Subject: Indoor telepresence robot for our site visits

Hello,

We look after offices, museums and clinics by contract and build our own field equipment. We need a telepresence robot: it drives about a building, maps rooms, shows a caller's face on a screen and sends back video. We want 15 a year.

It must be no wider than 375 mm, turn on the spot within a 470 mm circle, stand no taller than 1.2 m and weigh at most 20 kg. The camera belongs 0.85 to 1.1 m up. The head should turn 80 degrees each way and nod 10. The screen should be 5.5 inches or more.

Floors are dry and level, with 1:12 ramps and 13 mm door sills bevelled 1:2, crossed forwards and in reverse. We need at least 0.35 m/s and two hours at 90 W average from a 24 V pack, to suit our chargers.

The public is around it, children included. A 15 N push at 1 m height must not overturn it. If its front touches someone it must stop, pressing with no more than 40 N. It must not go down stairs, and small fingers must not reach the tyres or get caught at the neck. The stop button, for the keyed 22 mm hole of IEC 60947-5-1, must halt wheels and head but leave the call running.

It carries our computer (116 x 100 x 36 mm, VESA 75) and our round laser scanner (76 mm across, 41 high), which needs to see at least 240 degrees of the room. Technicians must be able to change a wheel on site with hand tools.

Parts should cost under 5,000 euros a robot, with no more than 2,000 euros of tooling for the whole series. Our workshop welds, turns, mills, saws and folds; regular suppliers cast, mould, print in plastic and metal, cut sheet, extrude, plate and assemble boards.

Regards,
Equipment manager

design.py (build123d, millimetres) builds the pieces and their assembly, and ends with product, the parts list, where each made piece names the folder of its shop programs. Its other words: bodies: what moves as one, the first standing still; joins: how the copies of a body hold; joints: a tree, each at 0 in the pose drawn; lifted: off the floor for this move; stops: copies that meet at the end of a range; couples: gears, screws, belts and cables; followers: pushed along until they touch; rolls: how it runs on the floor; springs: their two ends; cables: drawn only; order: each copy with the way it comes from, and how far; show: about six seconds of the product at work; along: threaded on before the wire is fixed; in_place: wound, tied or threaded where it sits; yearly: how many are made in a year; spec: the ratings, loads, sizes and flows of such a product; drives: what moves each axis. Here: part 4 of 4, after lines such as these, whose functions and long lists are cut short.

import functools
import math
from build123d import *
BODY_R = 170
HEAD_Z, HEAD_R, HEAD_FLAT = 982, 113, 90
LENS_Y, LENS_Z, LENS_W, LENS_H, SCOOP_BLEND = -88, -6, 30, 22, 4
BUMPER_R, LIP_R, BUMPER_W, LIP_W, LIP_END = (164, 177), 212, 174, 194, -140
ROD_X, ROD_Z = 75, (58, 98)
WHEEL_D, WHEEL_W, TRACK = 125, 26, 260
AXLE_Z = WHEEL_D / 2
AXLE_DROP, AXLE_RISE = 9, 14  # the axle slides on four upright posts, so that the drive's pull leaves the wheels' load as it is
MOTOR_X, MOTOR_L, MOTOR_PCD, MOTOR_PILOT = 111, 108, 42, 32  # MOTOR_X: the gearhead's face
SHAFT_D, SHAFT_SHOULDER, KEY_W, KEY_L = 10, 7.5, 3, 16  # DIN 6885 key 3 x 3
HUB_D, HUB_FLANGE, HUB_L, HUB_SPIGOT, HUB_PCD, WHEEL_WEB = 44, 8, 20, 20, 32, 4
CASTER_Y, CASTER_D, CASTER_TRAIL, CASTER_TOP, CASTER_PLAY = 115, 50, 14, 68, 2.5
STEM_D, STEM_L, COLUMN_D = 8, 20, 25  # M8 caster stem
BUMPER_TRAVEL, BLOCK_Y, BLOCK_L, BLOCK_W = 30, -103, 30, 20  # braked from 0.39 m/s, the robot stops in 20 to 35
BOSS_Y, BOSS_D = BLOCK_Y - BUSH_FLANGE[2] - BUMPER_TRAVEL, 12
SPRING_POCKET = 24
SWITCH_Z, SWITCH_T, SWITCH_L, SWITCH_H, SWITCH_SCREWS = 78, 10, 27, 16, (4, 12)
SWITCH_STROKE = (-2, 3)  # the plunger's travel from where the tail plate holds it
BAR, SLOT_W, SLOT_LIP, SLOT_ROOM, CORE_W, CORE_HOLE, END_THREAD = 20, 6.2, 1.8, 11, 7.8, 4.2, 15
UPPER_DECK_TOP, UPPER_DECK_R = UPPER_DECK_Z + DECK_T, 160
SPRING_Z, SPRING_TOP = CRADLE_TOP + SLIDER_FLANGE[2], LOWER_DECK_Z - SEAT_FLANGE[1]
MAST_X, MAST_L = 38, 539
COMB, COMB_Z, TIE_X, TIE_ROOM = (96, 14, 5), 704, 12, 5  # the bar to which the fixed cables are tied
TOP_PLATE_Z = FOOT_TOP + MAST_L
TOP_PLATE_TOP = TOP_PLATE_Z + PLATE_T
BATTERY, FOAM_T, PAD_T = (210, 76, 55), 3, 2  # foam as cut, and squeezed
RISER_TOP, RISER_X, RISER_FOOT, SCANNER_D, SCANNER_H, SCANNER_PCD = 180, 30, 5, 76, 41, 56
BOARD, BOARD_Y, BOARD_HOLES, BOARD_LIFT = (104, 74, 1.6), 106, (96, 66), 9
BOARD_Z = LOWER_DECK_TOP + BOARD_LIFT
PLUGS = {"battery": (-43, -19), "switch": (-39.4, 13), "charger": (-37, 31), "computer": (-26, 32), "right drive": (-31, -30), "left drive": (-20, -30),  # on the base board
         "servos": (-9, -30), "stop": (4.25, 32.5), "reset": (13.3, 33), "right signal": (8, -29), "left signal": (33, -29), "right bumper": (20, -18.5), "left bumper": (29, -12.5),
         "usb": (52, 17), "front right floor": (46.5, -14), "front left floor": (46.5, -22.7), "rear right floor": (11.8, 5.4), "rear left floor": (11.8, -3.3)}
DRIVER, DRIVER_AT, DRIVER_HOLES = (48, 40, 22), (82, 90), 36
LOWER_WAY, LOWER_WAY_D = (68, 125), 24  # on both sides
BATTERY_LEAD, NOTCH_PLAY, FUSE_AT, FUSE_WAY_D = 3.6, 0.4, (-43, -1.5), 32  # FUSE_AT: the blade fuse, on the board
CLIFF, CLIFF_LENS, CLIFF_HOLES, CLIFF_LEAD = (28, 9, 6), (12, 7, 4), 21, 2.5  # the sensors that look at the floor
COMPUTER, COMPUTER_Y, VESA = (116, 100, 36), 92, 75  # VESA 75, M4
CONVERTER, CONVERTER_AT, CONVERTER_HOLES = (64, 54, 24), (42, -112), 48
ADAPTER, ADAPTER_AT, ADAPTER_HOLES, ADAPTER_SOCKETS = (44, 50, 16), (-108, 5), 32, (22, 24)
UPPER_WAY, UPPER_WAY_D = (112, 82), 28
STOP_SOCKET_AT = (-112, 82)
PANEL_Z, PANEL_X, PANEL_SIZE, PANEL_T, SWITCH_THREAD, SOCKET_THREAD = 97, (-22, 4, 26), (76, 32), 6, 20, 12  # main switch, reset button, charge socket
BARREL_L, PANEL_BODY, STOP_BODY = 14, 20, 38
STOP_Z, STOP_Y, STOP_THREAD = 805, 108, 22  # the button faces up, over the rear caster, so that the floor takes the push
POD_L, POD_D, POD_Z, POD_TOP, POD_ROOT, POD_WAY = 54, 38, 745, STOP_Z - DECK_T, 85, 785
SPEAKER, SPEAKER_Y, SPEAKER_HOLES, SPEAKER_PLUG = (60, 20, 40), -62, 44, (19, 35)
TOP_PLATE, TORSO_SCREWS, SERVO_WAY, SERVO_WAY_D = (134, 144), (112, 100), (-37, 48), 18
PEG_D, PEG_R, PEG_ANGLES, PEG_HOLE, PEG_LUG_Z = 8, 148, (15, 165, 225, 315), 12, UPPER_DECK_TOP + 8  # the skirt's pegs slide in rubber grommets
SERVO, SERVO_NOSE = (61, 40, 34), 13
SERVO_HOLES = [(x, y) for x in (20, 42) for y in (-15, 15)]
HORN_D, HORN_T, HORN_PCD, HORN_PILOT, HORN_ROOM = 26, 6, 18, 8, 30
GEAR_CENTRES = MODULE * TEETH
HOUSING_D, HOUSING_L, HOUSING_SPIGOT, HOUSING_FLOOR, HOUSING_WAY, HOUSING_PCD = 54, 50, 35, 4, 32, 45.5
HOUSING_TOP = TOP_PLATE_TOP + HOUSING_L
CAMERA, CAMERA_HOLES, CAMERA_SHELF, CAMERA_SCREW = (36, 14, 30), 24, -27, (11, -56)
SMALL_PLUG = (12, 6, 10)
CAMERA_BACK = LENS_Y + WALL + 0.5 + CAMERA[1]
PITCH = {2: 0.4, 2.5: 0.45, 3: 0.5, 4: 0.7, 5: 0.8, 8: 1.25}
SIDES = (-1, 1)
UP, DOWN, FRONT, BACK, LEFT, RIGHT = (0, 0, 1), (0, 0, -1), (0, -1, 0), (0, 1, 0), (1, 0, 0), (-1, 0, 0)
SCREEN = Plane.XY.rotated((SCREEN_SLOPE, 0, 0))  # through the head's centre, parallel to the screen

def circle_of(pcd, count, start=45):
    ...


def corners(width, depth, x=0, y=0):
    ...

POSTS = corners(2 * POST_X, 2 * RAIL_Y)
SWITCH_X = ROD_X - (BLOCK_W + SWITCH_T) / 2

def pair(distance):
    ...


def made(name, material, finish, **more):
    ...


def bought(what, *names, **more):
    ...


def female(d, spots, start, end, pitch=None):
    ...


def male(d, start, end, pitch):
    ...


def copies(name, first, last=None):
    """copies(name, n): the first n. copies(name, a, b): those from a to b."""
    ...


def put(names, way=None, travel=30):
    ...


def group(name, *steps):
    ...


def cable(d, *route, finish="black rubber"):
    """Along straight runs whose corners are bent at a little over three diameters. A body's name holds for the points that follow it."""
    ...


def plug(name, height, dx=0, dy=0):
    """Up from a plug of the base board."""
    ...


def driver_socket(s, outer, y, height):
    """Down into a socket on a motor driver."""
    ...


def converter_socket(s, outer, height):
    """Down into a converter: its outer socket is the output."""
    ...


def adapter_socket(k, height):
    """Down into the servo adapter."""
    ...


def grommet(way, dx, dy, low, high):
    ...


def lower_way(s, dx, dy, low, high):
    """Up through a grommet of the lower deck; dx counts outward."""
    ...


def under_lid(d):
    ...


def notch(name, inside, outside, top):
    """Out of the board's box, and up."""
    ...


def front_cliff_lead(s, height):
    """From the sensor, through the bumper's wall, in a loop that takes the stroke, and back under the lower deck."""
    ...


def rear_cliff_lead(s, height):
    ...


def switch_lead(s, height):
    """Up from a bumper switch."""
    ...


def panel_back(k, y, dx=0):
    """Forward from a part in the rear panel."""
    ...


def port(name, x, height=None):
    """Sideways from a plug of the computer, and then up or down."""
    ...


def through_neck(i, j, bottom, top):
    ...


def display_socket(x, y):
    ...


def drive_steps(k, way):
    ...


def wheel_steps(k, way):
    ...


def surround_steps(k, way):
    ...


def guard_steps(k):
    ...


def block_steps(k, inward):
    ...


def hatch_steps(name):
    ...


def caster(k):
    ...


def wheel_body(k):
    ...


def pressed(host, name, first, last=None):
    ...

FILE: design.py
WHITE, IVORY, BLACK, ALU, STEEL = "#f0f1ee plastic", "#efead8 plastic", "#1c1c1e plastic", "aluminium", "stainless steel"
PLATE, SHEET, PROFILE = "aluminium 6061-T6", "aluminium 5052-H32", "aluminium 6063-T6"
GEARMOTOR = "brushless gear motor 24 V 60 W, 50:1, 7 N m and 60 rpm at the output, with Hall sensors and encoder"
BUS_SERVO = "bus servo 12 V, 6 N m stall, 200:1, with absolute encoder"
CASTER = "swivel caster, 50 mm polyurethane wheel, M8 stem"
PLUNGER_SWITCH = "plunger switch 24 V 1 A, normally open, closes 2 mm into its 5 mm stroke"
PANEL_SOCKET = "keyed panel socket GX12, 2 poles, 5 A"
RED, GREY, GREEN, YELLOW = "red rubber", "grey rubber", "green rubber", "yellow rubber"
OUT, IN = tuple(SCREEN.z_dir), tuple(-SCREEN.z_dir)
AXIS = [(0, 0)]
POLES = [(-1, RED), (1, "black rubber")]
BATTERY_LEAD_Z = [under_lid(BATTERY_LEAD) - k * (BATTERY_LEAD + NOTCH_PLAY) for k in (0, 1)]
TIED_Y = BAR / 2 + COMB[2] + TIE_ROOM / 2

product = {
    "name": "Indoor telepresence robot",
    "yearly": 15,
    "pieces": {
        **made("Left surround", "PA12", BLACK), **made("Right surround", "PA12", BLACK), **made("Window ring", "PA12", WHITE),
        **made("Lower skirt", "PA12", WHITE), **made("Upper skirt", "PA12", WHITE), **made("Hatch cover", "PA12", WHITE),
        **made("Torso", "PA12", IVORY), **made("Torso cap", "PA12", IVORY), **made("Neck", "PA12", IVORY), **made("Head bowl", "PA12", IVORY),
        **made("Screen bezel", "PA12", IVORY), **made("Left ear", "PA12", IVORY), **made("Right ear", "PA12", IVORY), **made("Bumper", "PA12", "#5d5e66 plastic"),
        **made("Guide block", "PA12", BLACK), **made("Finger shield", "PA12", IVORY), **made("Scanner riser", "PA12", BLACK), **made("Cable comb", "PA12", BLACK),
        **made("Runner", "PA12", BLACK), **made("Wheel guard", "PA12", BLACK), **made("Board box", "PA12", BLACK), **made("Box lid", "acrylic", "clear"),
        **made("Base plate", "mild steel S235", "black paint"), **made("Lower deck", SHEET, "black anodised aluminium"), **made("Upper deck", SHEET, "black anodised aluminium"),
        **made("Mast foot", PLATE, ALU), **made("Top plate", PLATE, ALU), **made("Caster stay", SHEET, ALU), **made("Bearing retainer", SHEET, ALU), **made("Display bar", SHEET, ALU),
        **made("Caster carrier", PLATE, ALU), **made("Tail plate", SHEET, ALU), **made("Stop plate", SHEET, ALU),
        **made("Axle cradle", "mild steel S235", "zinc steel"), **made("Ballast bar", "mild steel S235", "zinc steel"), **made("Yoke", SHEET, ALU), **made("Cheek", SHEET, ALU), **made("Camera bracket", SHEET, ALU),
        **made("Battery pad", "foam", "black foam"), **made("Display pad", "foam", "black foam"),
        **made("Cross rail", PROFILE, ALU), **made("Front rail", PROFILE, ALU), **made("Stub rail", PROFILE, ALU), **made("Upright", PROFILE, ALU), **made("Mast", PROFILE, ALU),
        **made("Rail spacer", PLATE, ALU), **made("Stay post", PLATE, ALU), **made("Caster column", PLATE, ALU), **made("Spring seat", "acetal (POM)", "white plastic"), **made("Hub", PLATE, ALU),
        **made("Guide post", "hardened shaft steel", "steel"), **made("Bumper rod", "hardened shaft steel", "steel"), **made("Idler pin", "stainless steel 303", STEEL),
        **made("Pan housing", PLATE, ALU), **made("Bearing spacer", PLATE, ALU), **made("Pan shaft", PLATE, ALU), **made("Pan gear", PLATE, ALU),
        **made("Servo gear", "acetal (POM)", "white plastic"), **made("Axle spring", "stainless steel 304", STEEL), **made("Bumper spring", "stainless steel 304", STEEL),
        **made("Base board", "FR4", "green"),
        **bought(GEARMOTOR, "Gearmotor", finish="blackened steel", grams=1280, threads=female(4, circle_of(MOTOR_PCD, 4), 0, -10)),
        **bought(GEARMOTOR, "Gearmotor shaft", finish="steel", grams=29, threads=female(4, AXIS, SHAFT_SHOULDER + HUB_L - 0.5, SHAFT_SHOULDER + HUB_L - 11.5)),
        **bought("linear ball bush LMH10LUU, 10 x 19 x 55, with an oval flange", "Axle bush", finish="steel", grams=85),
        **bought("linear ball bush LMH6LUU, 6 x 12 x 35, with an oval flange", "Ball bush", finish="steel", grams=28),
        **bought("parallel key DIN 6885 A 3x3x16", "Key", finish="steel", material="steel C45"),
        **bought("wheel 125 x 26, solid rubber tyre on an aluminium disc", "Wheel", finish="black rubber", grams=290),
        **bought("solid rubber strip 30 x 3, 270 long", "Tyre skirt", finish="black rubber", material="rubber", grams=30),
        **bought(CASTER, "Caster stem", finish="zinc steel", grams=45, threads=male(STEM_D, CASTER_TOP, CASTER_TOP + STEM_L, PITCH[STEM_D])),
        **bought(CASTER, "Caster fork", finish="zinc steel", grams=55), **bought(CASTER, "Caster wheel", finish="dark grey plastic", grams=45),
        **bought(PLUNGER_SWITCH, "Bumper switch", finish=BLACK, grams=7), **bought(PLUNGER_SWITCH, "Switch plunger", finish="red plastic", grams=1),
        **bought("infrared cliff sensor 5 V 30 mA, open collector, closed while a floor lies within 60 mm, with lead and PH plug", "Cliff sensor", finish=BLACK, grams=5),
        **bought("lithium-ion battery pack 24 V 10 Ah 240 Wh, with protection board, thermistor and XT60 plug", "Battery", finish="#16202c plastic", grams=2000),
        **bought("hook-and-loop strap 20 x 350", "Battery strap", finish="black fabric", material="fabric", grams=6, flexible=True),
        **bought("brushless motor driver 24 V 5 A, 7 A peak, with a brake input and a separate logic supply", "Motor driver", finish=BLACK, grams=70, threads=female(3, pair(DRIVER_HOLES), 0, 8)),
        **bought("360 degree laser scanner 5 V 2 W, USB", "Laser scanner", finish=BLACK, grams=190, threads=female(3, circle_of(SCANNER_PCD, 4), 0, 8)),
        **bought("mini computer 12 V 20 W with fan, Wi-Fi, HDMI and six USB ports", "Computer", finish="dark grey paint", grams=520, threads=female(4, corners(VESA, VESA), 0, 8)),
        **bought("DC converter 24 V to 12 V 8 A", "Servo converter", finish=ALU, grams=170, threads=female(4, pair(CONVERTER_HOLES), 0, 8)),
        **bought("DC converter 24 V to 12 V 4 A", "Computer converter", finish=ALU, grams=150, threads=female(4, pair(CONVERTER_HOLES), 0, 8)),
        **bought("USB to RS-485 servo adapter with a 12 V input and two outputs, each fused at 4 A", "Servo adapter", finish=BLACK, grams=35, threads=female(3, pair(ADAPTER_HOLES), 0, 8)),
        **bought("USB loudspeaker 5 V 3 W with its own amplifier", "Loudspeaker", finish=BLACK, grams=55, threads=female(3, pair(SPEAKER_HOLES), 0, 8)),
        **bought(BUS_SERVO, "Servo", finish=BLACK, grams=120, threads=female(3, SERVO_HOLES, 0, -8)),
        **bought(BUS_SERVO, "Servo horn", finish=ALU, grams=10, threads=female(2.5, circle_of(HORN_PCD, 4), HORN_T, 0.5)),
        **bought("USB camera 1280 x 720, 5 V 1 W, with microphone", "Camera", finish=BLACK, grams=25, threads=female(2, pair(CAMERA_HOLES), 0, 6)),
        **bought("6.2 inch display 5 V 3 W, micro HDMI, fed by USB", "Display", finish="#2b2d33 plastic", grams=190),
        **bought("panel rocker switch 24 V 20 A, M20 barrel", "Main switch", finish=BLACK, grams=12, threads=male(SWITCH_THREAD, 0, -BARREL_L, 1)),
        **bought("push button 12 mm, 24 V 1 A, normally open", "Reset button", finish="blue plastic", grams=6, threads=male(SOCKET_THREAD, 0, -BARREL_L, 1)),
        **bought(PANEL_SOCKET, "Charge socket", "Stop socket", finish="nickel", grams=10, threads=male(SOCKET_THREAD, 0, -BARREL_L, 1)),
        **bought("latching emergency stop button 22 mm, keyed, 24 V 3 A, normally closed", "Stop button", finish="red plastic", grams=35, threads=male(STOP_THREAD, 0, -BARREL_L, 1)),
        **bought("panel nut M20x1", "Switch nut", finish=BLACK, grams=1, threads=female(SWITCH_THREAD, AXIS, 0, 3, 1)),
        **bought("panel nut M12x1", "Socket nut", finish="nickel", grams=2, threads=female(SOCKET_THREAD, AXIS, 0, 3, 1)),
        **bought("panel nut M22x1", "Button nut", finish="nickel", grams=5, threads=female(STOP_THREAD, AXIS, 0, 3, 1)),
        **{f"{place} grommet": {"bought": f"rubber grommet for a {hole} mm hole", "finish": "black rubber", "material": "rubber", "grams": 2}
           for place, hole in (("Lower", LOWER_WAY_D), ("Upper", UPPER_WAY_D), ("Top", SERVO_WAY_D), ("Peg", PEG_HOLE))},
        **bought(f"rubber blanking grommet for a {FUSE_WAY_D} mm hole", "Fuse plug", finish="black rubber", material="rubber", grams=4),
        **bought("die-cast corner bracket 28 x 28 x 20", "Corner bracket", finish=ALU, material="aluminium A380", grams=14),
        **bought("slot nut M5 with a sprung ball, for a 6 mm slot", "Slot nut", finish="zinc steel", grams=3, threads=female(5, AXIS, -0.6, -5.7)),
        **bought("washer 4.3 x 16 x 1.5", "End washer", finish="zinc steel", grams=2),
        **bought("flanged button head screw M5 x 30", "Column screw", "Stub screw", "Upright screw", finish="zinc steel", grams=5, threads=male(5, 0, -30, PITCH[5])),
        **bought("flanged button head screw M5 x 50", "Frame screw", finish="zinc steel", grams=8, threads=male(5, 0, -50, PITCH[5])),
        **bought("cable tie 2.5 x 100", "Cable tie", finish=BLACK, material="PA6", grams=0.3, flexible=True),
        **bought("BEARING 6805", "Pan bearing outer ring", "Pan bearing inner ring"),
        **bought("flanged ball bearing F688ZZ 8 x 16 x 5", "Idler bearing outer ring", "Idler bearing inner ring", finish="steel", grams=2),
        **bought("ISO2338 5x16", "Pan stop pin"), **bought("STANDOFF M3x12", "Standoff"), **bought("CLINCH M5", "Foot nut"),
        **bought("ISO7040 M8", "Stem nut"), **bought("ISO7040 M5", "Tilt stop nut"),
        **bought("INSERT M3x6", "Seam insert", "Lug insert", "Neck insert", "Bowl insert", "Bezel insert", "Bush insert", "Hatch insert", "Shield insert"),
        **bought("INSERT M3x6", "Lip insert", "Box insert", "Pod insert"),
        **bought("INSERT M4x6", "Block insert", "Guard insert", "Surround insert", "Waist insert", "Torso insert"),
        **bought("ISO7380 M3x8", "Board screw", "Driver screw", "Neck screw", "Yoke screw", "Cheek screw", "Shelf screw", "Bar screw", "Adapter screw", "Hatch screw", "Shield screw"),
        **bought("ISO7380 M3x8", "Box screw", "Lid screw", "Pod screw"),
        **bought("ISO7380 M3x10", "Scanner screw", "Seam screw", "Speaker screw", "Housing screw", "Servo screw", "Ear screw", "Bush screw", "Tail screw", "Rear sensor screw"),
        **bought("ISO7380 M3x12", "Torso cap screw", "Front sensor screw"), **bought("ISO7380 M4x8", "Unit screw"),
        **bought("ISO7380 M4x10", "Motor screw", "End screw", "Block screw", "Surround screw", "Runner screw", "Waist screw", "Torso screw"),
        **bought("ISO7380 M4x12", "Wheel screw", "Ring screw"), **bought("ISO7380 M4x16", "Guard screw"),
        **bought("ISO7380 M5x10", "Riser screw", "Corner screw", "Corner bolt", "Comb screw"), **bought("ISO7380 M5x12", "Foot screw"),
        **bought("ISO7380 M5x16", "Post screw", "Deck screw", "Mast screw", "Stay screw", "Carrier screw"),
        **bought("ISO4762 M2x6", "Camera screw"), **bought("ISO4762 M2.5x8", "Horn screw"), **bought("ISO4762 M2.5x10", "Gear screw"),
        **bought("ISO4762 M3x12", "Rod screw"), **bought("ISO4762 M3x16", "Bezel screw"), **bought("ISO4762 M4x10", "Pan stop screw"), **bought("ISO4762 M5x10", "Tilt stop screw"),
        **bought("ISO10642 M3x10", "Retainer screw"), **bought("ISO4026 M4x10", "Gear pin screw"), **bought("ISO4026 M4x8", "Gear set screw"),
        **bought("ISO4762 M4x6", "Cradle screw"), **bought("ISO4762 M4x12", "Ballast screw"), **bought("TAPPING 2.9x19", "Switch screw"),
    },
    "bodies": {
        "frame": ["Base plate-1"],
        "axle": ["Axle cradle-1", *copies("Axle bush", 4), *copies("Cradle screw", 8), *copies("Ballast bar", 2), *copies("Ballast screw", 4), *copies("Gearmotor", 2), *copies("Motor screw", 8)],
        "right wheel": wheel_body(1), "left wheel": wheel_body(2),
        "front fork": ["Caster fork-1"], "front roller": ["Caster wheel-1"],
        "rear fork": ["Caster fork-2"], "rear roller": ["Caster wheel-2"],
        "bumper": ["Bumper-1", *copies("Bumper rod", 4), *copies("Rod screw", 4), *copies("Tail plate", 2), *copies("Tail screw", 4),
                   *copies("Cliff sensor", 2), *copies("Lip insert", 4), *copies("Front sensor screw", 4)],
        "right plunger": ["Switch plunger-1"], "left plunger": ["Switch plunger-2"],
        "pinion": ["Servo horn-1", "Servo gear-1", *copies("Gear screw", 4)],
        "pan": ["Pan shaft-1", *copies("Pan bearing inner ring", 2), "Pan stop pin-1", "Pan gear-1", "Gear pin screw-1", "Gear set screw-1", "Yoke-1", *copies("Yoke screw", 3),
                "Servo-2", *copies("Servo screw", 5, 8), "Idler bearing outer ring-1", "Tilt stop screw-1", "Tilt stop nut-1",
                "Finger shield-1", *copies("Shield insert", 2), *copies("Shield screw", 2)],
        "head": ["Head bowl-1", "Servo horn-2", *copies("Horn screw", 4), *copies("Cheek", 2), *copies("Cheek screw", 4), "Idler pin-1", "Idler bearing inner ring-1", "End washer-3",
                 "End screw-3", *copies("Bowl insert", 14), "Camera-1", "Camera bracket-1", *copies("Camera screw", 2), *copies("Shelf screw", 2), "Screen bezel-1",
                 *copies("Bezel insert", 4), "Display-1", *copies("Display pad", 2), *copies("Display bar", 2), *copies("Bar screw", 4), *copies("Bezel screw", 4),
                 "Right ear-1", "Left ear-1", *copies("Ear screw", 4)],
    },
    # Medium thread lock goes on the front caster's stem, the stop button's nut, the end, wheel, motor, cradle, ballast, post, rod, tail, horn, gear, yoke and pan stop screws,
    # and both screws of the pan gear. The guide posts' screws are tightened with the axle run to that end, so that the posts settle in line with the bushes.
    # Inserts are melted in; standoffs and foot nuts are clinched. The pan bearings and the idler's inner ring are push fits between shoulders.
    "joins": [
        *pressed("Guide block-1", "Block insert", 2), *pressed("Guide block-2", "Block insert", 3, 4),
        *pressed("Right surround-1", "Surround insert", 2), *pressed("Left surround-1", "Surround insert", 3, 4),
        *pressed("Wheel guard-1", "Guard insert", 4), *pressed("Wheel guard-2", "Guard insert", 5, 8), *pressed("Board box-1", "Box insert", 8),
        *pressed("Bumper-1", "Lip insert", 4), *pressed("Torso-1", "Pod insert", 2), *[[f"Guide post-{k}", f"Spring seat-{k}", "press"] for k in range(1, 5)],
        *pressed("Upper skirt-1", "Seam insert", 4), *pressed("Upper skirt-1", "Waist insert", 4), *pressed("Torso-1", "Torso insert", 4), *pressed("Torso-1", "Lug insert", 4),
        *pressed("Neck-1", "Neck insert", 3), *pressed("Head bowl-1", "Bowl insert", 14), *pressed("Screen bezel-1", "Bezel insert", 4), *pressed("Lower deck-1", "Standoff", 4),
        *pressed("Pan shaft-1", "Pan bearing inner ring", 2), *pressed("Pan housing-1", "Pan bearing outer ring", 2), *pressed("Pan shaft-1", "Pan stop pin", 1),
        *pressed("Yoke-1", "Idler bearing outer ring", 1), *pressed("Idler pin-1", "Idler bearing inner ring", 1),
        *pressed("Guide block-1", "Bush insert", 2), *pressed("Guide block-2", "Bush insert", 3, 4), *pressed("Lower skirt-1", "Hatch insert", 4),
        *pressed("Finger shield-1", "Shield insert", 2), *pressed("Upper deck-1", "Foot nut", 4),
        ["Tyre skirt-1", "Right surround-1", "glue"], ["Tyre skirt-2", "Left surround-1", "glue"],
        ["Battery pad-1", "Lower deck-1", "glue"], *[[f"Display pad-{k}", f"Display bar-{k}", "glue"] for k in (1, 2)],
        *[[strap, "Battery-1", "tie"] for strap in copies("Battery strap", 2)], ["Cable tie-1", "Cable comb-1", "tie"],
    ],
    "joints": [
        {"name": "axle travel", "type": "slide", "on": "frame", "moves": "axle", "at": [0, 0, AXLE_Z], "axis": UP, "range": [-AXLE_DROP, AXLE_RISE], "lifted": True},
        *[{"name": f"{side} wheel", "type": "hinge", "on": "axle", "moves": f"{side} wheel", "at": [s * TRACK / 2, 0, AXLE_Z], "axis": LEFT} for s, side in zip(SIDES, ("right", "left"))],
        {"name": "front swivel", "type": "hinge", "on": "frame", "moves": "front fork", "at": [0, -CASTER_Y, CASTER_TOP - 9], "axis": UP},
        {"name": "front roller", "type": "hinge", "on": "front fork", "moves": "front roller", "at": [0, CASTER_TRAIL - CASTER_Y, CASTER_D / 2], "axis": LEFT},
        {"name": "rear swivel", "type": "hinge", "on": "frame", "moves": "rear fork", "at": [0, CASTER_Y, CASTER_TOP - 9], "axis": UP},
        {"name": "rear roller", "type": "hinge", "on": "rear fork", "moves": "rear roller", "at": [0, CASTER_TRAIL + CASTER_Y, CASTER_D / 2], "axis": LEFT},
        {"name": "bumper", "type": "slide", "on": "frame", "moves": "bumper", "at": [0, BLOCK_Y + BLOCK_L / 2, ROD_Z[0]], "axis": BACK, "range": [0, BUMPER_TRAVEL]},
        *[{"name": f"{side} plunger", "type": "slide", "on": "frame", "moves": f"{side} plunger", "at": [s * SWITCH_X, BLOCK_Y + SWITCH_L, SWITCH_Z], "axis": BACK, "range": list(SWITCH_STROKE)}
          for s, side in zip(SIDES, ("right", "left"))],
        {"name": "head pan", "type": "hinge", "on": "frame", "moves": "pan", "at": [0, 0, HOUSING_TOP - HOUSING_L / 2], "axis": UP, "range": [-90, 90]},
        {"name": "pan pinion", "type": "hinge", "on": "frame", "moves": "pinion", "at": [0, GEAR_CENTRES, TOP_PLATE_TOP], "axis": UP},
        {"name": "head tilt", "type": "hinge", "on": "pan", "moves": "head", "at": [0, 0, HEAD_Z], "axis": LEFT, "range": [-15, 15]},
    ],
    "stops": [
        {"joint": "bumper", "at": 0, "between": ["Tail plate-1", "Guide block-1"]}, {"joint": "bumper", "at": BUMPER_TRAVEL, "between": ["Bumper-1", "Ball bush-1"]},
        {"joint": "axle travel", "at": -AXLE_DROP, "between": ["Axle cradle-1", "Base plate-1"]}, {"joint": "axle travel", "at": AXLE_RISE, "between": ["Axle bush-1", "Spring seat-1"]},
    ],
    "couples": [{"follows": "pan pinion", "drive": "head pan", "ratio": -1, "between": ["Servo gear-1", "Pan gear-1"]}],
    # At rest the tail plates hold both switches closed; they open after 1 mm of the bumper's stroke, as they do if a lead breaks.
    "followers": [{"joint": f"{side} plunger", "between": [f"Switch plunger-{k}", f"Tail plate-{k}"], "toward": 1} for k, side in ((1, "right"), (2, "left"))],
    "springs": [
        *[{"copy": f"Axle spring-{k}", "from": ["axle", [x, y, SPRING_Z]], "to": ["frame", [x, y, SPRING_TOP]]} for k, (x, y) in enumerate(POSTS, 1)],
        *[{"copy": f"Bumper spring-{k}", "from": ["bumper", [s * ROD_X, BOSS_Y, ROD_Z[1]]], "to": ["frame", [s * ROD_X, BLOCK_Y + SPRING_POCKET, ROD_Z[1]]]} for k, s in enumerate(SIDES, 1)],
    ],
    "rolls": {"along": FRONT, "wheels": [["right wheel", "Wheel-1"], ["left wheel", "Wheel-2"], ["front roller", "Caster wheel-1"], ["rear roller", "Caster wheel-2"]]},
    # The head's speeds and ranges are the controller's limits; metal stops lie just beyond the ranges. The wheels have no friction brake: the drivers short the windings.
    "drives": [
        *[{"joint": f"{side} wheel", "by": [f"Gearmotor-{k}", f"Gearmotor shaft-{k}"], "rated": 7, "peak": 15, "speed": 360, "brake": False} for k, side in ((1, "right"), (2, "left"))],
        {"joint": "head pan", "by": ["Servo-1", "Servo horn-1"], "rated": 1, "peak": 6, "speed": 60, "brake": False},
        {"joint": "head tilt", "by": ["Servo-2", "Servo horn-2"], "rated": 2, "peak": 6, "speed": 45, "brake": False},
    ],
    # Rails
    #   24 V, 10 A rated, 19.5 A peak, 2.5 mm2: battery > base board (20 A blade fuse) > main switch > base board.
    #   Drive rail, 24 V, 18 A peak: relay K1 (23 A), which closes once a resistor has charged the rail. It feeds all four drives:
    #     both motor drivers (6.7 A peak each, 1.5 mm2), and 5 A fuse > servo converter (12 V, 8 A) > servo adapter > a 4 A fuse and a 0.5 mm2 lead for each servo.
    #   12 V, 2.5 A: 3 A fuse > computer converter > computer, whose USB ports feed display, camera, scanner and loudspeaker.
    #   Logic, 24 V, 0.2 A: 1 A fuse > relay coils, the drivers' logic, and the board's own 5 V module (0.5 A) > its controller and the four cliff sensors (30 mA each).
    #   Charging, 2 A: charge socket > base board (3 A fuse, blocking diode) > blade fuse > battery. The socket's pins are dead without a charger.
    # Loads and inputs
    #   Stop button: it drops the self-holding relay K2, and with it K1, the precharge and the drivers' RUN line. All four drives lose power and the drivers short the windings.
    #     Nothing starts again until the button is released and the reset button pressed. The controller reads K2, the drive rail (a welded K1) and the charger.
    #   Each gearmotor: its driver, by a phase cable and a Hall and encoder cable. Each driver: the board, by the same straight seven-core cable.
    #   Bumper switches: inputs of the controller, which brakes through RUN and then allows slow reversing only; it also brakes while a charger is in. The controller: the computer, by USB.
    #   Cliff sensors, each on its own lead and socket: an input for the front pair and one for the rear. No floor, or a broken lead, reads high; the controller then brakes
    #     through RUN and allows only the way back. The front pair looks 74 ahead of the caster's tread, twice the stopping way; the rear pair 22, for reversing at 0.1 m/s.
    #   Servos with their encoders: the servo adapter, which hangs on the computer's USB.
    # Plugs on the board, no two alike unless their duty is: battery XT60 male, main switch XT60 female, drives JST VH (10 A), servo converter JST NV (10 A),
    #   computer converter one-row and charger two-row Micro-Fit (5 A), stop button JST XA, reset button PH 2, bumper switches XH 2, drivers' signals XH 7, cliff sensors PH 3.
    # A cable holds all the cores of its unit; the heavy leads are single cores. The plugs on the board aren't drawn
    "cables": [
        *[cable(BATTERY_LEAD, (PLUGS["battery"][0], BATTERY[1] / 2, z), *plug("battery", z, dy=-3.6 * k)[::-1], finish=colour) for (k, colour), z in zip(POLES, BATTERY_LEAD_Z)],
        cable(3.6, *panel_back(0, 137, -4), *lower_way(-1, -6, 3.5, 100, 158), *plug("switch", 158, 3.6)[::-1], finish=RED),
        cable(3.6, *panel_back(0, 129, 4), *lower_way(-1, -1, -1.5, 99, 158), *plug("switch", 158, -3.6)[::-1], finish=RED),
        cable(4, *panel_back(2, 133), (-15, 138, 84), *lower_way(-1, -2, 3, 90, 160), *plug("charger", 160)[::-1]),
        cable(3, *panel_back(1, 127), (-30, 120, 99), *lower_way(-1, -7.5, 0, 104, 146), (-5, 129, 146), *plug("reset", 146)[::-1], finish=YELLOW),
        *[cable(2.8, *plug("right drive", 153 + 2 * k, 2 * k), *driver_socket(-1, False, 2 * k - 8, 153 + 2 * k), finish=colour) for k, colour in POLES],
        *[cable(2.8, *plug("left drive", 160 - 2 * k, 2 * k), (-5, 85 - 2 * k, 160 - 2 * k), *driver_socket(1, False, -2 * k - 6, 160 - 2 * k), finish=colour) for k, colour in POLES],
        cable(3.5, *plug("right signal", 154), (-20, 98, 154), *driver_socket(-1, False, 8, 154), finish=GREY),
        cable(3.5, *plug("left signal", 154), *driver_socket(1, False, 8, 154), finish=GREY),
        *[cable(5, "axle", (s * 23, 33, AXLE_Z), (s * 23, 60, AXLE_Z), "frame", (s * 64, 98, 88), *lower_way(s, 4.5, -5, 105, 159), *driver_socket(s, True, -8, 159)) for s in SIDES],
        *[cable(4, "axle", (s * 33, 33, AXLE_Z), (s * 33, 48, AXLE_Z), "frame", (s * 73, 100, 85), *lower_way(s, 6.5, -0.5, 104, 155), *driver_socket(s, True, 10, 155), finish=GREY)
          for s in SIDES],
        *[cable(3, *switch_lead(s, 108), (s * SWITCH_X, 72, 108), (s * 61, 96, 101), *lower_way(s, -0.5, -7, 105, z), *via, *plug(f"{side} bumper", z)[::-1], finish=GREEN)
          for s, side, z, via in ((-1, "right", 148, [(-20, 105, 148)]), (1, "left", 149, []))],
        *[cable(CLIFF_LEAD, *front_cliff_lead(s, 108), (s * (SWITCH_X - 8), 79, 108), (s * 58, 107, 99), *lower_way(s, -6, -5.5, 106, z), *via, *plug(f"front {side} floor", z)[::-1])
          for s, side, z, via in ((-1, "right", 153, [(-1, 96, 153), (25, 100, 153)]), (1, "left", 145, [(55, 92, 145)]))],
        *[cable(CLIFF_LEAD, *rear_cliff_lead(s, 60), *lower_way(s, -1.5, 7.5, 91, z), *via, *plug(f"rear {side} floor", z)[::-1])
          for s, side, z, via in ((-1, "right", 149, [(-20, 126, 149)]), (1, "left", 145, [(50, 132, 145)]))],
        cable(4.5, *plug("servos", under_lid(4.5)), *notch("servos", 30, 128, 192), *grommet(UPPER_WAY, 5, -4, 222, 298), (76, -40, 298), *converter_socket(-1, False, 298), finish=RED),
        cable(4, *plug("computer", under_lid(4)), *notch("computer", 60, 126, 192), *grommet(UPPER_WAY, 5, 4, 222, 306), (90, -40, 306), *converter_socket(1, False, 306), finish=RED),
        cable(4, *port("board", 107, 224), *notch("usb", 100, 126, 192)[::-1], *plug("usb", under_lid(4), 14)[1:], *[(PLUGS["usb"][0] + dx, BOARD_Y + PLUGS["usb"][1], BOARD_Z + 5) for dx in (14, 0)]),
        cable(3, *plug("stop", under_lid(3)), (-34, 144, under_lid(3)), *notch("stop", 85, 122, 184), *grommet(STOP_SOCKET_AT, 0, 0, 206, UPPER_DECK_TOP - PANEL_BODY), finish=YELLOW),
        cable(3.5, *port("scanner", 107, RISER_TOP + 8), (66, 0, RISER_TOP + 8), (SCANNER_D / 2 - 1 + SMALL_PLUG[2], 0, RISER_TOP + 8)),
        cable(4, *port("supply", 95), (95, -30, 284), *converter_socket(1, True, 284), finish=RED),
        cable(6, *converter_socket(-1, True, 288)[::-1], *adapter_socket(0, 288), finish=RED),
        cable(3, *port("adapter", -100, 276), *adapter_socket(1, 276)),
        *[cable(2, *grommet(STOP_SOCKET_AT, x, x, UPPER_DECK_TOP + 1, 316), (x - 20, x + 55, 420), (x - 1, TIED_Y, 500), (x - 1, TIED_Y, 726), (x, 60, POD_Z + 9), (x, STOP_Y, POD_Z + 9),
                (x, STOP_Y, STOP_Z - STOP_BODY), finish=YELLOW) for x in (-1.4, 1.4)],
        cable(4.5, *adapter_socket(3, 300)[::-1], (-8, TIED_Y, 400), (-8, TIED_Y, 722), *grommet(SERVO_WAY, 0, 0, 757, TOP_PLATE_TOP + 20), (-SERVO_NOSE - 2, GEAR_CENTRES, TOP_PLATE_TOP + 20),
              finish=GREY),
        cable(4.5, *adapter_socket(2, 290)[::-1], (-20, -35, 380), *through_neck(-1, -1, 450, 1013), (29, -3.5, 1013), (29, -3.5, HEAD_Z + SERVO_NOSE + 2), finish=GREY),
        cable(4, *port("video", -92, 296), (6, 28, 350), *through_neck(1, -1, 400, 940), (-24, -30, 960), "head", *display_socket(-24, -10)),
        cable(3, *port("display", -90, 300), (-6, 42, 390), *through_neck(-1, 1, 450, 945), (-15, 35, 965), "head", *display_socket(-15, 15), finish=RED),
        cable(3, *port("camera", -89, 296), (6, 46, 400), *through_neck(1, 1, 470, 988), "head", (4, -25, 996), (0, -42, HEAD_Z + LENS_Z), (0, CAMERA_BACK + SMALL_PLUG[2], HEAD_Z + LENS_Z)),
        cable(3, *port("speaker", -98, 304), (8, 56, 420), (6, TIED_Y, 510), (6, TIED_Y, 722), *[(SPEAKER_PLUG[0], y, TOP_PLATE_Z - SPEAKER_PLUG[1]) for y in (-15, SPEAKER_Y + SPEAKER[1] / 2 + SMALL_PLUG[2])]),
    ],
    # Service: on blocks, the axle hangs 9 lower. Two screws from below free a half of the surround; that wheel's five screws then lie open under the band's edge,
    # and the wheel comes off 12.5 outward, 38 down, 10 outward and down. The runners unscrew from below. The blade fuse is drawn through the window, once the plug
    # in the box's lid is prised out. The computer is reached through the hatch. There, too, the tower's seven leads unplug and its four foot screws come out upward,
    # so that it lifts off whole; the four deck screws then uncover scanner, battery and the lid over board and drivers.
    "order": [
        put("Base plate-1"), put(copies("Runner", 2), DOWN), put(copies("Runner screw", 4), DOWN, 20), put(copies("Cliff sensor", 3, 4), UP), put(copies("Rear sensor screw", 4), UP),
        *[group(f"post {k}", put(f"Guide post-{k}"), put(f"Spring seat-{k}", UP, 10)) for k in range(1, 5)],
        group("axle", put("Axle cradle-1"), put(copies("Axle bush", 4), UP), put(copies("Cradle screw", 8), UP), put(copies("Ballast bar", 2), UP), put(copies("Ballast screw", 4), UP), *drive_steps(1, RIGHT), *drive_steps(2, LEFT),
              put(copies("Axle spring", 4), UP, 60), *[put(f"@post {k}", UP, 95) for k in range(1, 5)]),
        put("@axle", UP, 100), put(copies("Post screw", 4), DOWN, 20),
        group("rear caster", put("Caster carrier-1"), put(caster(2), DOWN), put("Stem nut-1", UP), put(copies("Stay post", 3, 4), DOWN), put(copies("Carrier screw", 2), UP)),
        put("@rear caster", UP, 100), put(copies("Carrier screw", 3, 4), DOWN, 20),
        *block_steps(1, LEFT), *block_steps(2, RIGHT),
        *guard_steps(1), *guard_steps(2), put(copies("Guard screw", 4), DOWN, 25), *wheel_steps(1, RIGHT), *wheel_steps(2, LEFT),
        group("ring", put("Window ring-1"), put(["Main switch-1", "Reset button-1", "Charge socket-1"], BACK), put(["Switch nut-1", *copies("Socket nut", 2)], FRONT, 20)),
        put("@ring", UP, 90), put(copies("Ring screw", 4), UP, 20), *surround_steps(1, RIGHT), *surround_steps(2, LEFT),
        group("box", put("Board box-1"), put(copies("Box insert", 3), DOWN, 10), put(copies("Box insert", 4, 8), UP, 10)),
        group("lower deck", put("Lower deck-1"), put(copies("Lower grommet", 2), UP, 10), put(copies("Standoff", 4), DOWN, 20), put(copies("Motor driver", 2), UP), put(copies("Driver screw", 4), DOWN),
              put("Base board-1", UP), put(copies("Board screw", 4), UP), put("Battery pad-1", UP), put("Battery-1", UP), {"put": copies("Battery strap", 2), "in_place": "tied"},
              put("@box", UP, 70), put(copies("Box screw", 3), DOWN)),
        put("@lower deck", UP, 140), put(copies("Rail spacer", 4), UP),
        group("stay", put("Caster stay-1"), put(copies("Stay post", 2), DOWN), put(copies("Stay screw", 2), UP)),
        put("@stay", UP, 100), put(copies("Stay screw", 3, 4), DOWN, 20),
        group("front frame", put("Cross rail-1"), put("Slot nut-1", RIGHT, 115), put("Slot nut-3", LEFT, 115), put(copies("Stub rail", 2), FRONT),
              put(copies("Stub screw", 2), BACK, 40), put("Front rail-1", FRONT), put(copies("Stub screw", 3, 4), FRONT, 40), put(["Upright-1", "Upright-3"], UP),
              put(["Upright screw-1", "Upright screw-3"], DOWN, 40),
              put("Caster column-1", DOWN), put("Column screw-1", UP, 40)),
        put("@front frame", UP, 250), put(caster(1), DOWN, 80),
        group("rear frame", put("Cross rail-2"), put("Slot nut-2", RIGHT, 115), put("Slot nut-4", LEFT, 115), put(["Upright-2", "Upright-4"], UP),
              put(["Upright screw-2", "Upright screw-4"], DOWN, 40)),
        put("@rear frame", UP, 140), put(copies("Frame screw", 4), UP, 55),
        group("bumper", put("Bumper-1"), put(copies("Lip insert", 4), DOWN, 20), put(copies("Cliff sensor", 2), DOWN), put(copies("Front sensor screw", 4), DOWN)),
        put("@bumper", FRONT, 50), put(copies("Rod screw", 4), FRONT, 35),
        group("scanner", put("Scanner riser-1"), put("Laser scanner-1", UP), put(copies("Scanner screw", 4), DOWN)), put("@scanner", UP, 110), put(copies("Riser screw", 4), UP),
        group("lid", put("Box lid-1"), put("Fuse plug-1", UP, 10)), put("@lid", UP, 70), put(copies("Lid screw", 5), UP, 15),
        group("masts", put("Mast foot-1"), put(copies("Mast", 2), UP), put(copies("Mast screw", 2), DOWN), put(copies("Slot nut", 5, 8), UP, MAST_L),
              put(copies("Corner bracket", 4), UP), put(copies("Corner bolt", 4), UP), put(["Corner screw-1", "Corner screw-3"], FRONT), put(["Corner screw-2", "Corner screw-4"], BACK),
              put(copies("Slot nut", 9, 10), UP, 100), put("Cable comb-1", BACK), put(copies("Comb screw", 2), BACK), {"put": ["Cable tie-1"], "in_place": "tied"}),
        group("upper deck", put("Upper deck-1"), put(copies("Foot nut", 4), DOWN, 10), put(["Upper grommet-1", *copies("Peg grommet", 4)], UP, 10), put("Stop socket-1", UP),
              put("Socket nut-3", DOWN), put(["Computer-1", "Servo converter-1", "Computer converter-1", "Servo adapter-1"], UP), put(copies("Unit screw", 8) + copies("Adapter screw", 2), DOWN)),
        put("@upper deck", UP), put(copies("Deck screw", 4), UP), put("@masts", UP), put(copies("Foot screw", 4), UP),
        group("skirt", put("Upper skirt-1"), put(copies("Seam insert", 4), DOWN, 10), put(copies("Waist insert", 4), UP, 10), put("Lower skirt-1", DOWN), put(copies("Seam screw", 4), DOWN, 15),
              *hatch_steps("Hatch insert")),
        put("@skirt", UP, 560),
        group("torso", put("Torso-1"), put(copies("Torso insert", 4), UP, 10), put(["Lug insert-1", "Lug insert-3"], FRONT, 10), put(["Lug insert-2", "Lug insert-4"], BACK, 10),
              put(copies("Pod insert", 2), UP, 10), group("stop", put("Stop plate-1"), put("Stop button-1", UP, 45), put("Button nut-1", DOWN, 45)),
              put("@stop", UP, 45), put(copies("Pod screw", 2), UP)),
        put("@torso", UP, 100), put(copies("Waist screw", 4), UP, 15),
        group("pan unit", put("Pan housing-1"), put(["Pan bearing outer ring-1", "Pan bearing inner ring-1"], UP, 55), put("Bearing spacer-1", UP, 50),
              put(["Pan bearing outer ring-2", "Pan bearing inner ring-2"], UP), put("Bearing retainer-1", UP), put(["Retainer screw-1", *copies("Pan stop screw", 2)], UP),
              put("Top plate-1", DOWN), put(copies("Housing screw", 4), DOWN), put("Top grommet-1", UP, 10), put("Loudspeaker-1", DOWN), put(copies("Speaker screw", 2), UP),
              put(["Servo-1", "Servo horn-1"], UP), put(copies("Servo screw", 4), DOWN), put("Pan shaft-1", UP, 90), put("Pan stop pin-1", FRONT), put("Pan gear-1", DOWN, 40),
              put("Gear pin screw-1", FRONT, 15), put("Gear set screw-1", LEFT, 15), put("Servo gear-1", DOWN), put(copies("Gear screw", 4), DOWN)),
        put("@pan unit", UP, 90), put(copies("Mast screw", 3, 4), UP), put(copies("Torso screw", 4), UP),
        group("cap", put("Neck-1"), put(copies("Neck insert", 3), DOWN, 10), put("Torso cap-1", DOWN), put(copies("Neck screw", 3), DOWN)),
        put("@cap", UP, 130), put(["Torso cap screw-1", "Torso cap screw-3"], FRONT, 40), put(["Torso cap screw-2", "Torso cap screw-4"], BACK, 40),
        group("camera", put("Camera bracket-1"), put("Camera-1", FRONT), put(copies("Camera screw", 2), BACK)),
        group("bowl", put("Head bowl-1"), put(copies("Bowl insert", 6), UP, 10), put(copies("Bowl insert", 7, 10), OUT, 10), put(copies("Bowl insert", 11, 12), RIGHT, 15),
              put(copies("Bowl insert", 13, 14), LEFT, 15), {"put": ["@camera"], "path": [[0, 0, 1], [0, 30, 0], [0, 0, 120]]}, put(copies("Shelf screw", 2), UP, 15)),
        put("@bowl", UP, 60),
        group("shield", put("Finger shield-1"), put(copies("Shield insert", 2), UP, 10)),
        {"put": ["@shield"], "path": [[0, 0, 42], [0, 26, 0], [0, 0, 58], [0, -18, 0], [0, 0, 30], [0, -42, 0], [0, 0, 60]]},
        group("idler cheek", put("Cheek-1"), put("Idler pin-1", LEFT), put("End washer-3", RIGHT), put("End screw-3", RIGHT)),
        group("tilt unit", put("Yoke-1"), put(["Idler bearing outer ring-1", "Idler bearing inner ring-1"], RIGHT), put("Tilt stop screw-1", RIGHT), put("Tilt stop nut-1", LEFT),
              {"put": ["Servo-2", "Servo horn-2"], "path": [[-15, 0, 0], [0, 0, 80]]}, put(copies("Servo screw", 5, 8), LEFT), put("Cheek-2", LEFT), put(copies("Horn screw", 4), LEFT),
              put("@idler cheek", RIGHT)),
        put("@tilt unit", UP, 150), put(copies("Yoke screw", 3) + copies("Shield screw", 2), UP, 15), put(copies("Cheek screw", 4), UP, 15),
        *[group(f"padded bar {k}", put(f"Display bar-{k}"), put(f"Display pad-{k}", OUT)) for k in (1, 2)],
        group("screen", put("Screen bezel-1"), put(copies("Bezel insert", 4), IN, 10), put("Display-1", IN), put("@padded bar 1", IN), put("@padded bar 2", IN),
              put(copies("Bar screw", 4), IN)),
        put("@screen", OUT), put(copies("Bezel screw", 4), OUT),
        put("Right ear-1", RIGHT), put("Left ear-1", LEFT), put(copies("Ear screw", 2), RIGHT), put(copies("Ear screw", 3, 4), LEFT),
        put("Hatch cover-1", BACK), *hatch_steps("Hatch screw"),
    ],
    "show": [
        {"move": {"roll": 500}, "seconds": 1.6},
        {"move": {"head pan": -55, "head tilt": 12}, "seconds": 1},
        {"move": {"head pan": 55, "head tilt": -12}, "seconds": 1.8},
        {"move": {"roll": 650, "head pan": 0, "head tilt": 0}, "seconds": 1},
        {"move": {"roll": 650 + BUMPER_TRAVEL, "bumper": BUMPER_TRAVEL}, "seconds": 0.3},
        {"move": {"roll": 400, "bumper": 0}, "seconds": 0.9},
    ],
    "spec": {"size": [2 * BODY_R, BODY_R + LIP_R + 5, 1065], "grams": 19000, "volts": 24, "watts": 90, "run_hours": 2},
}
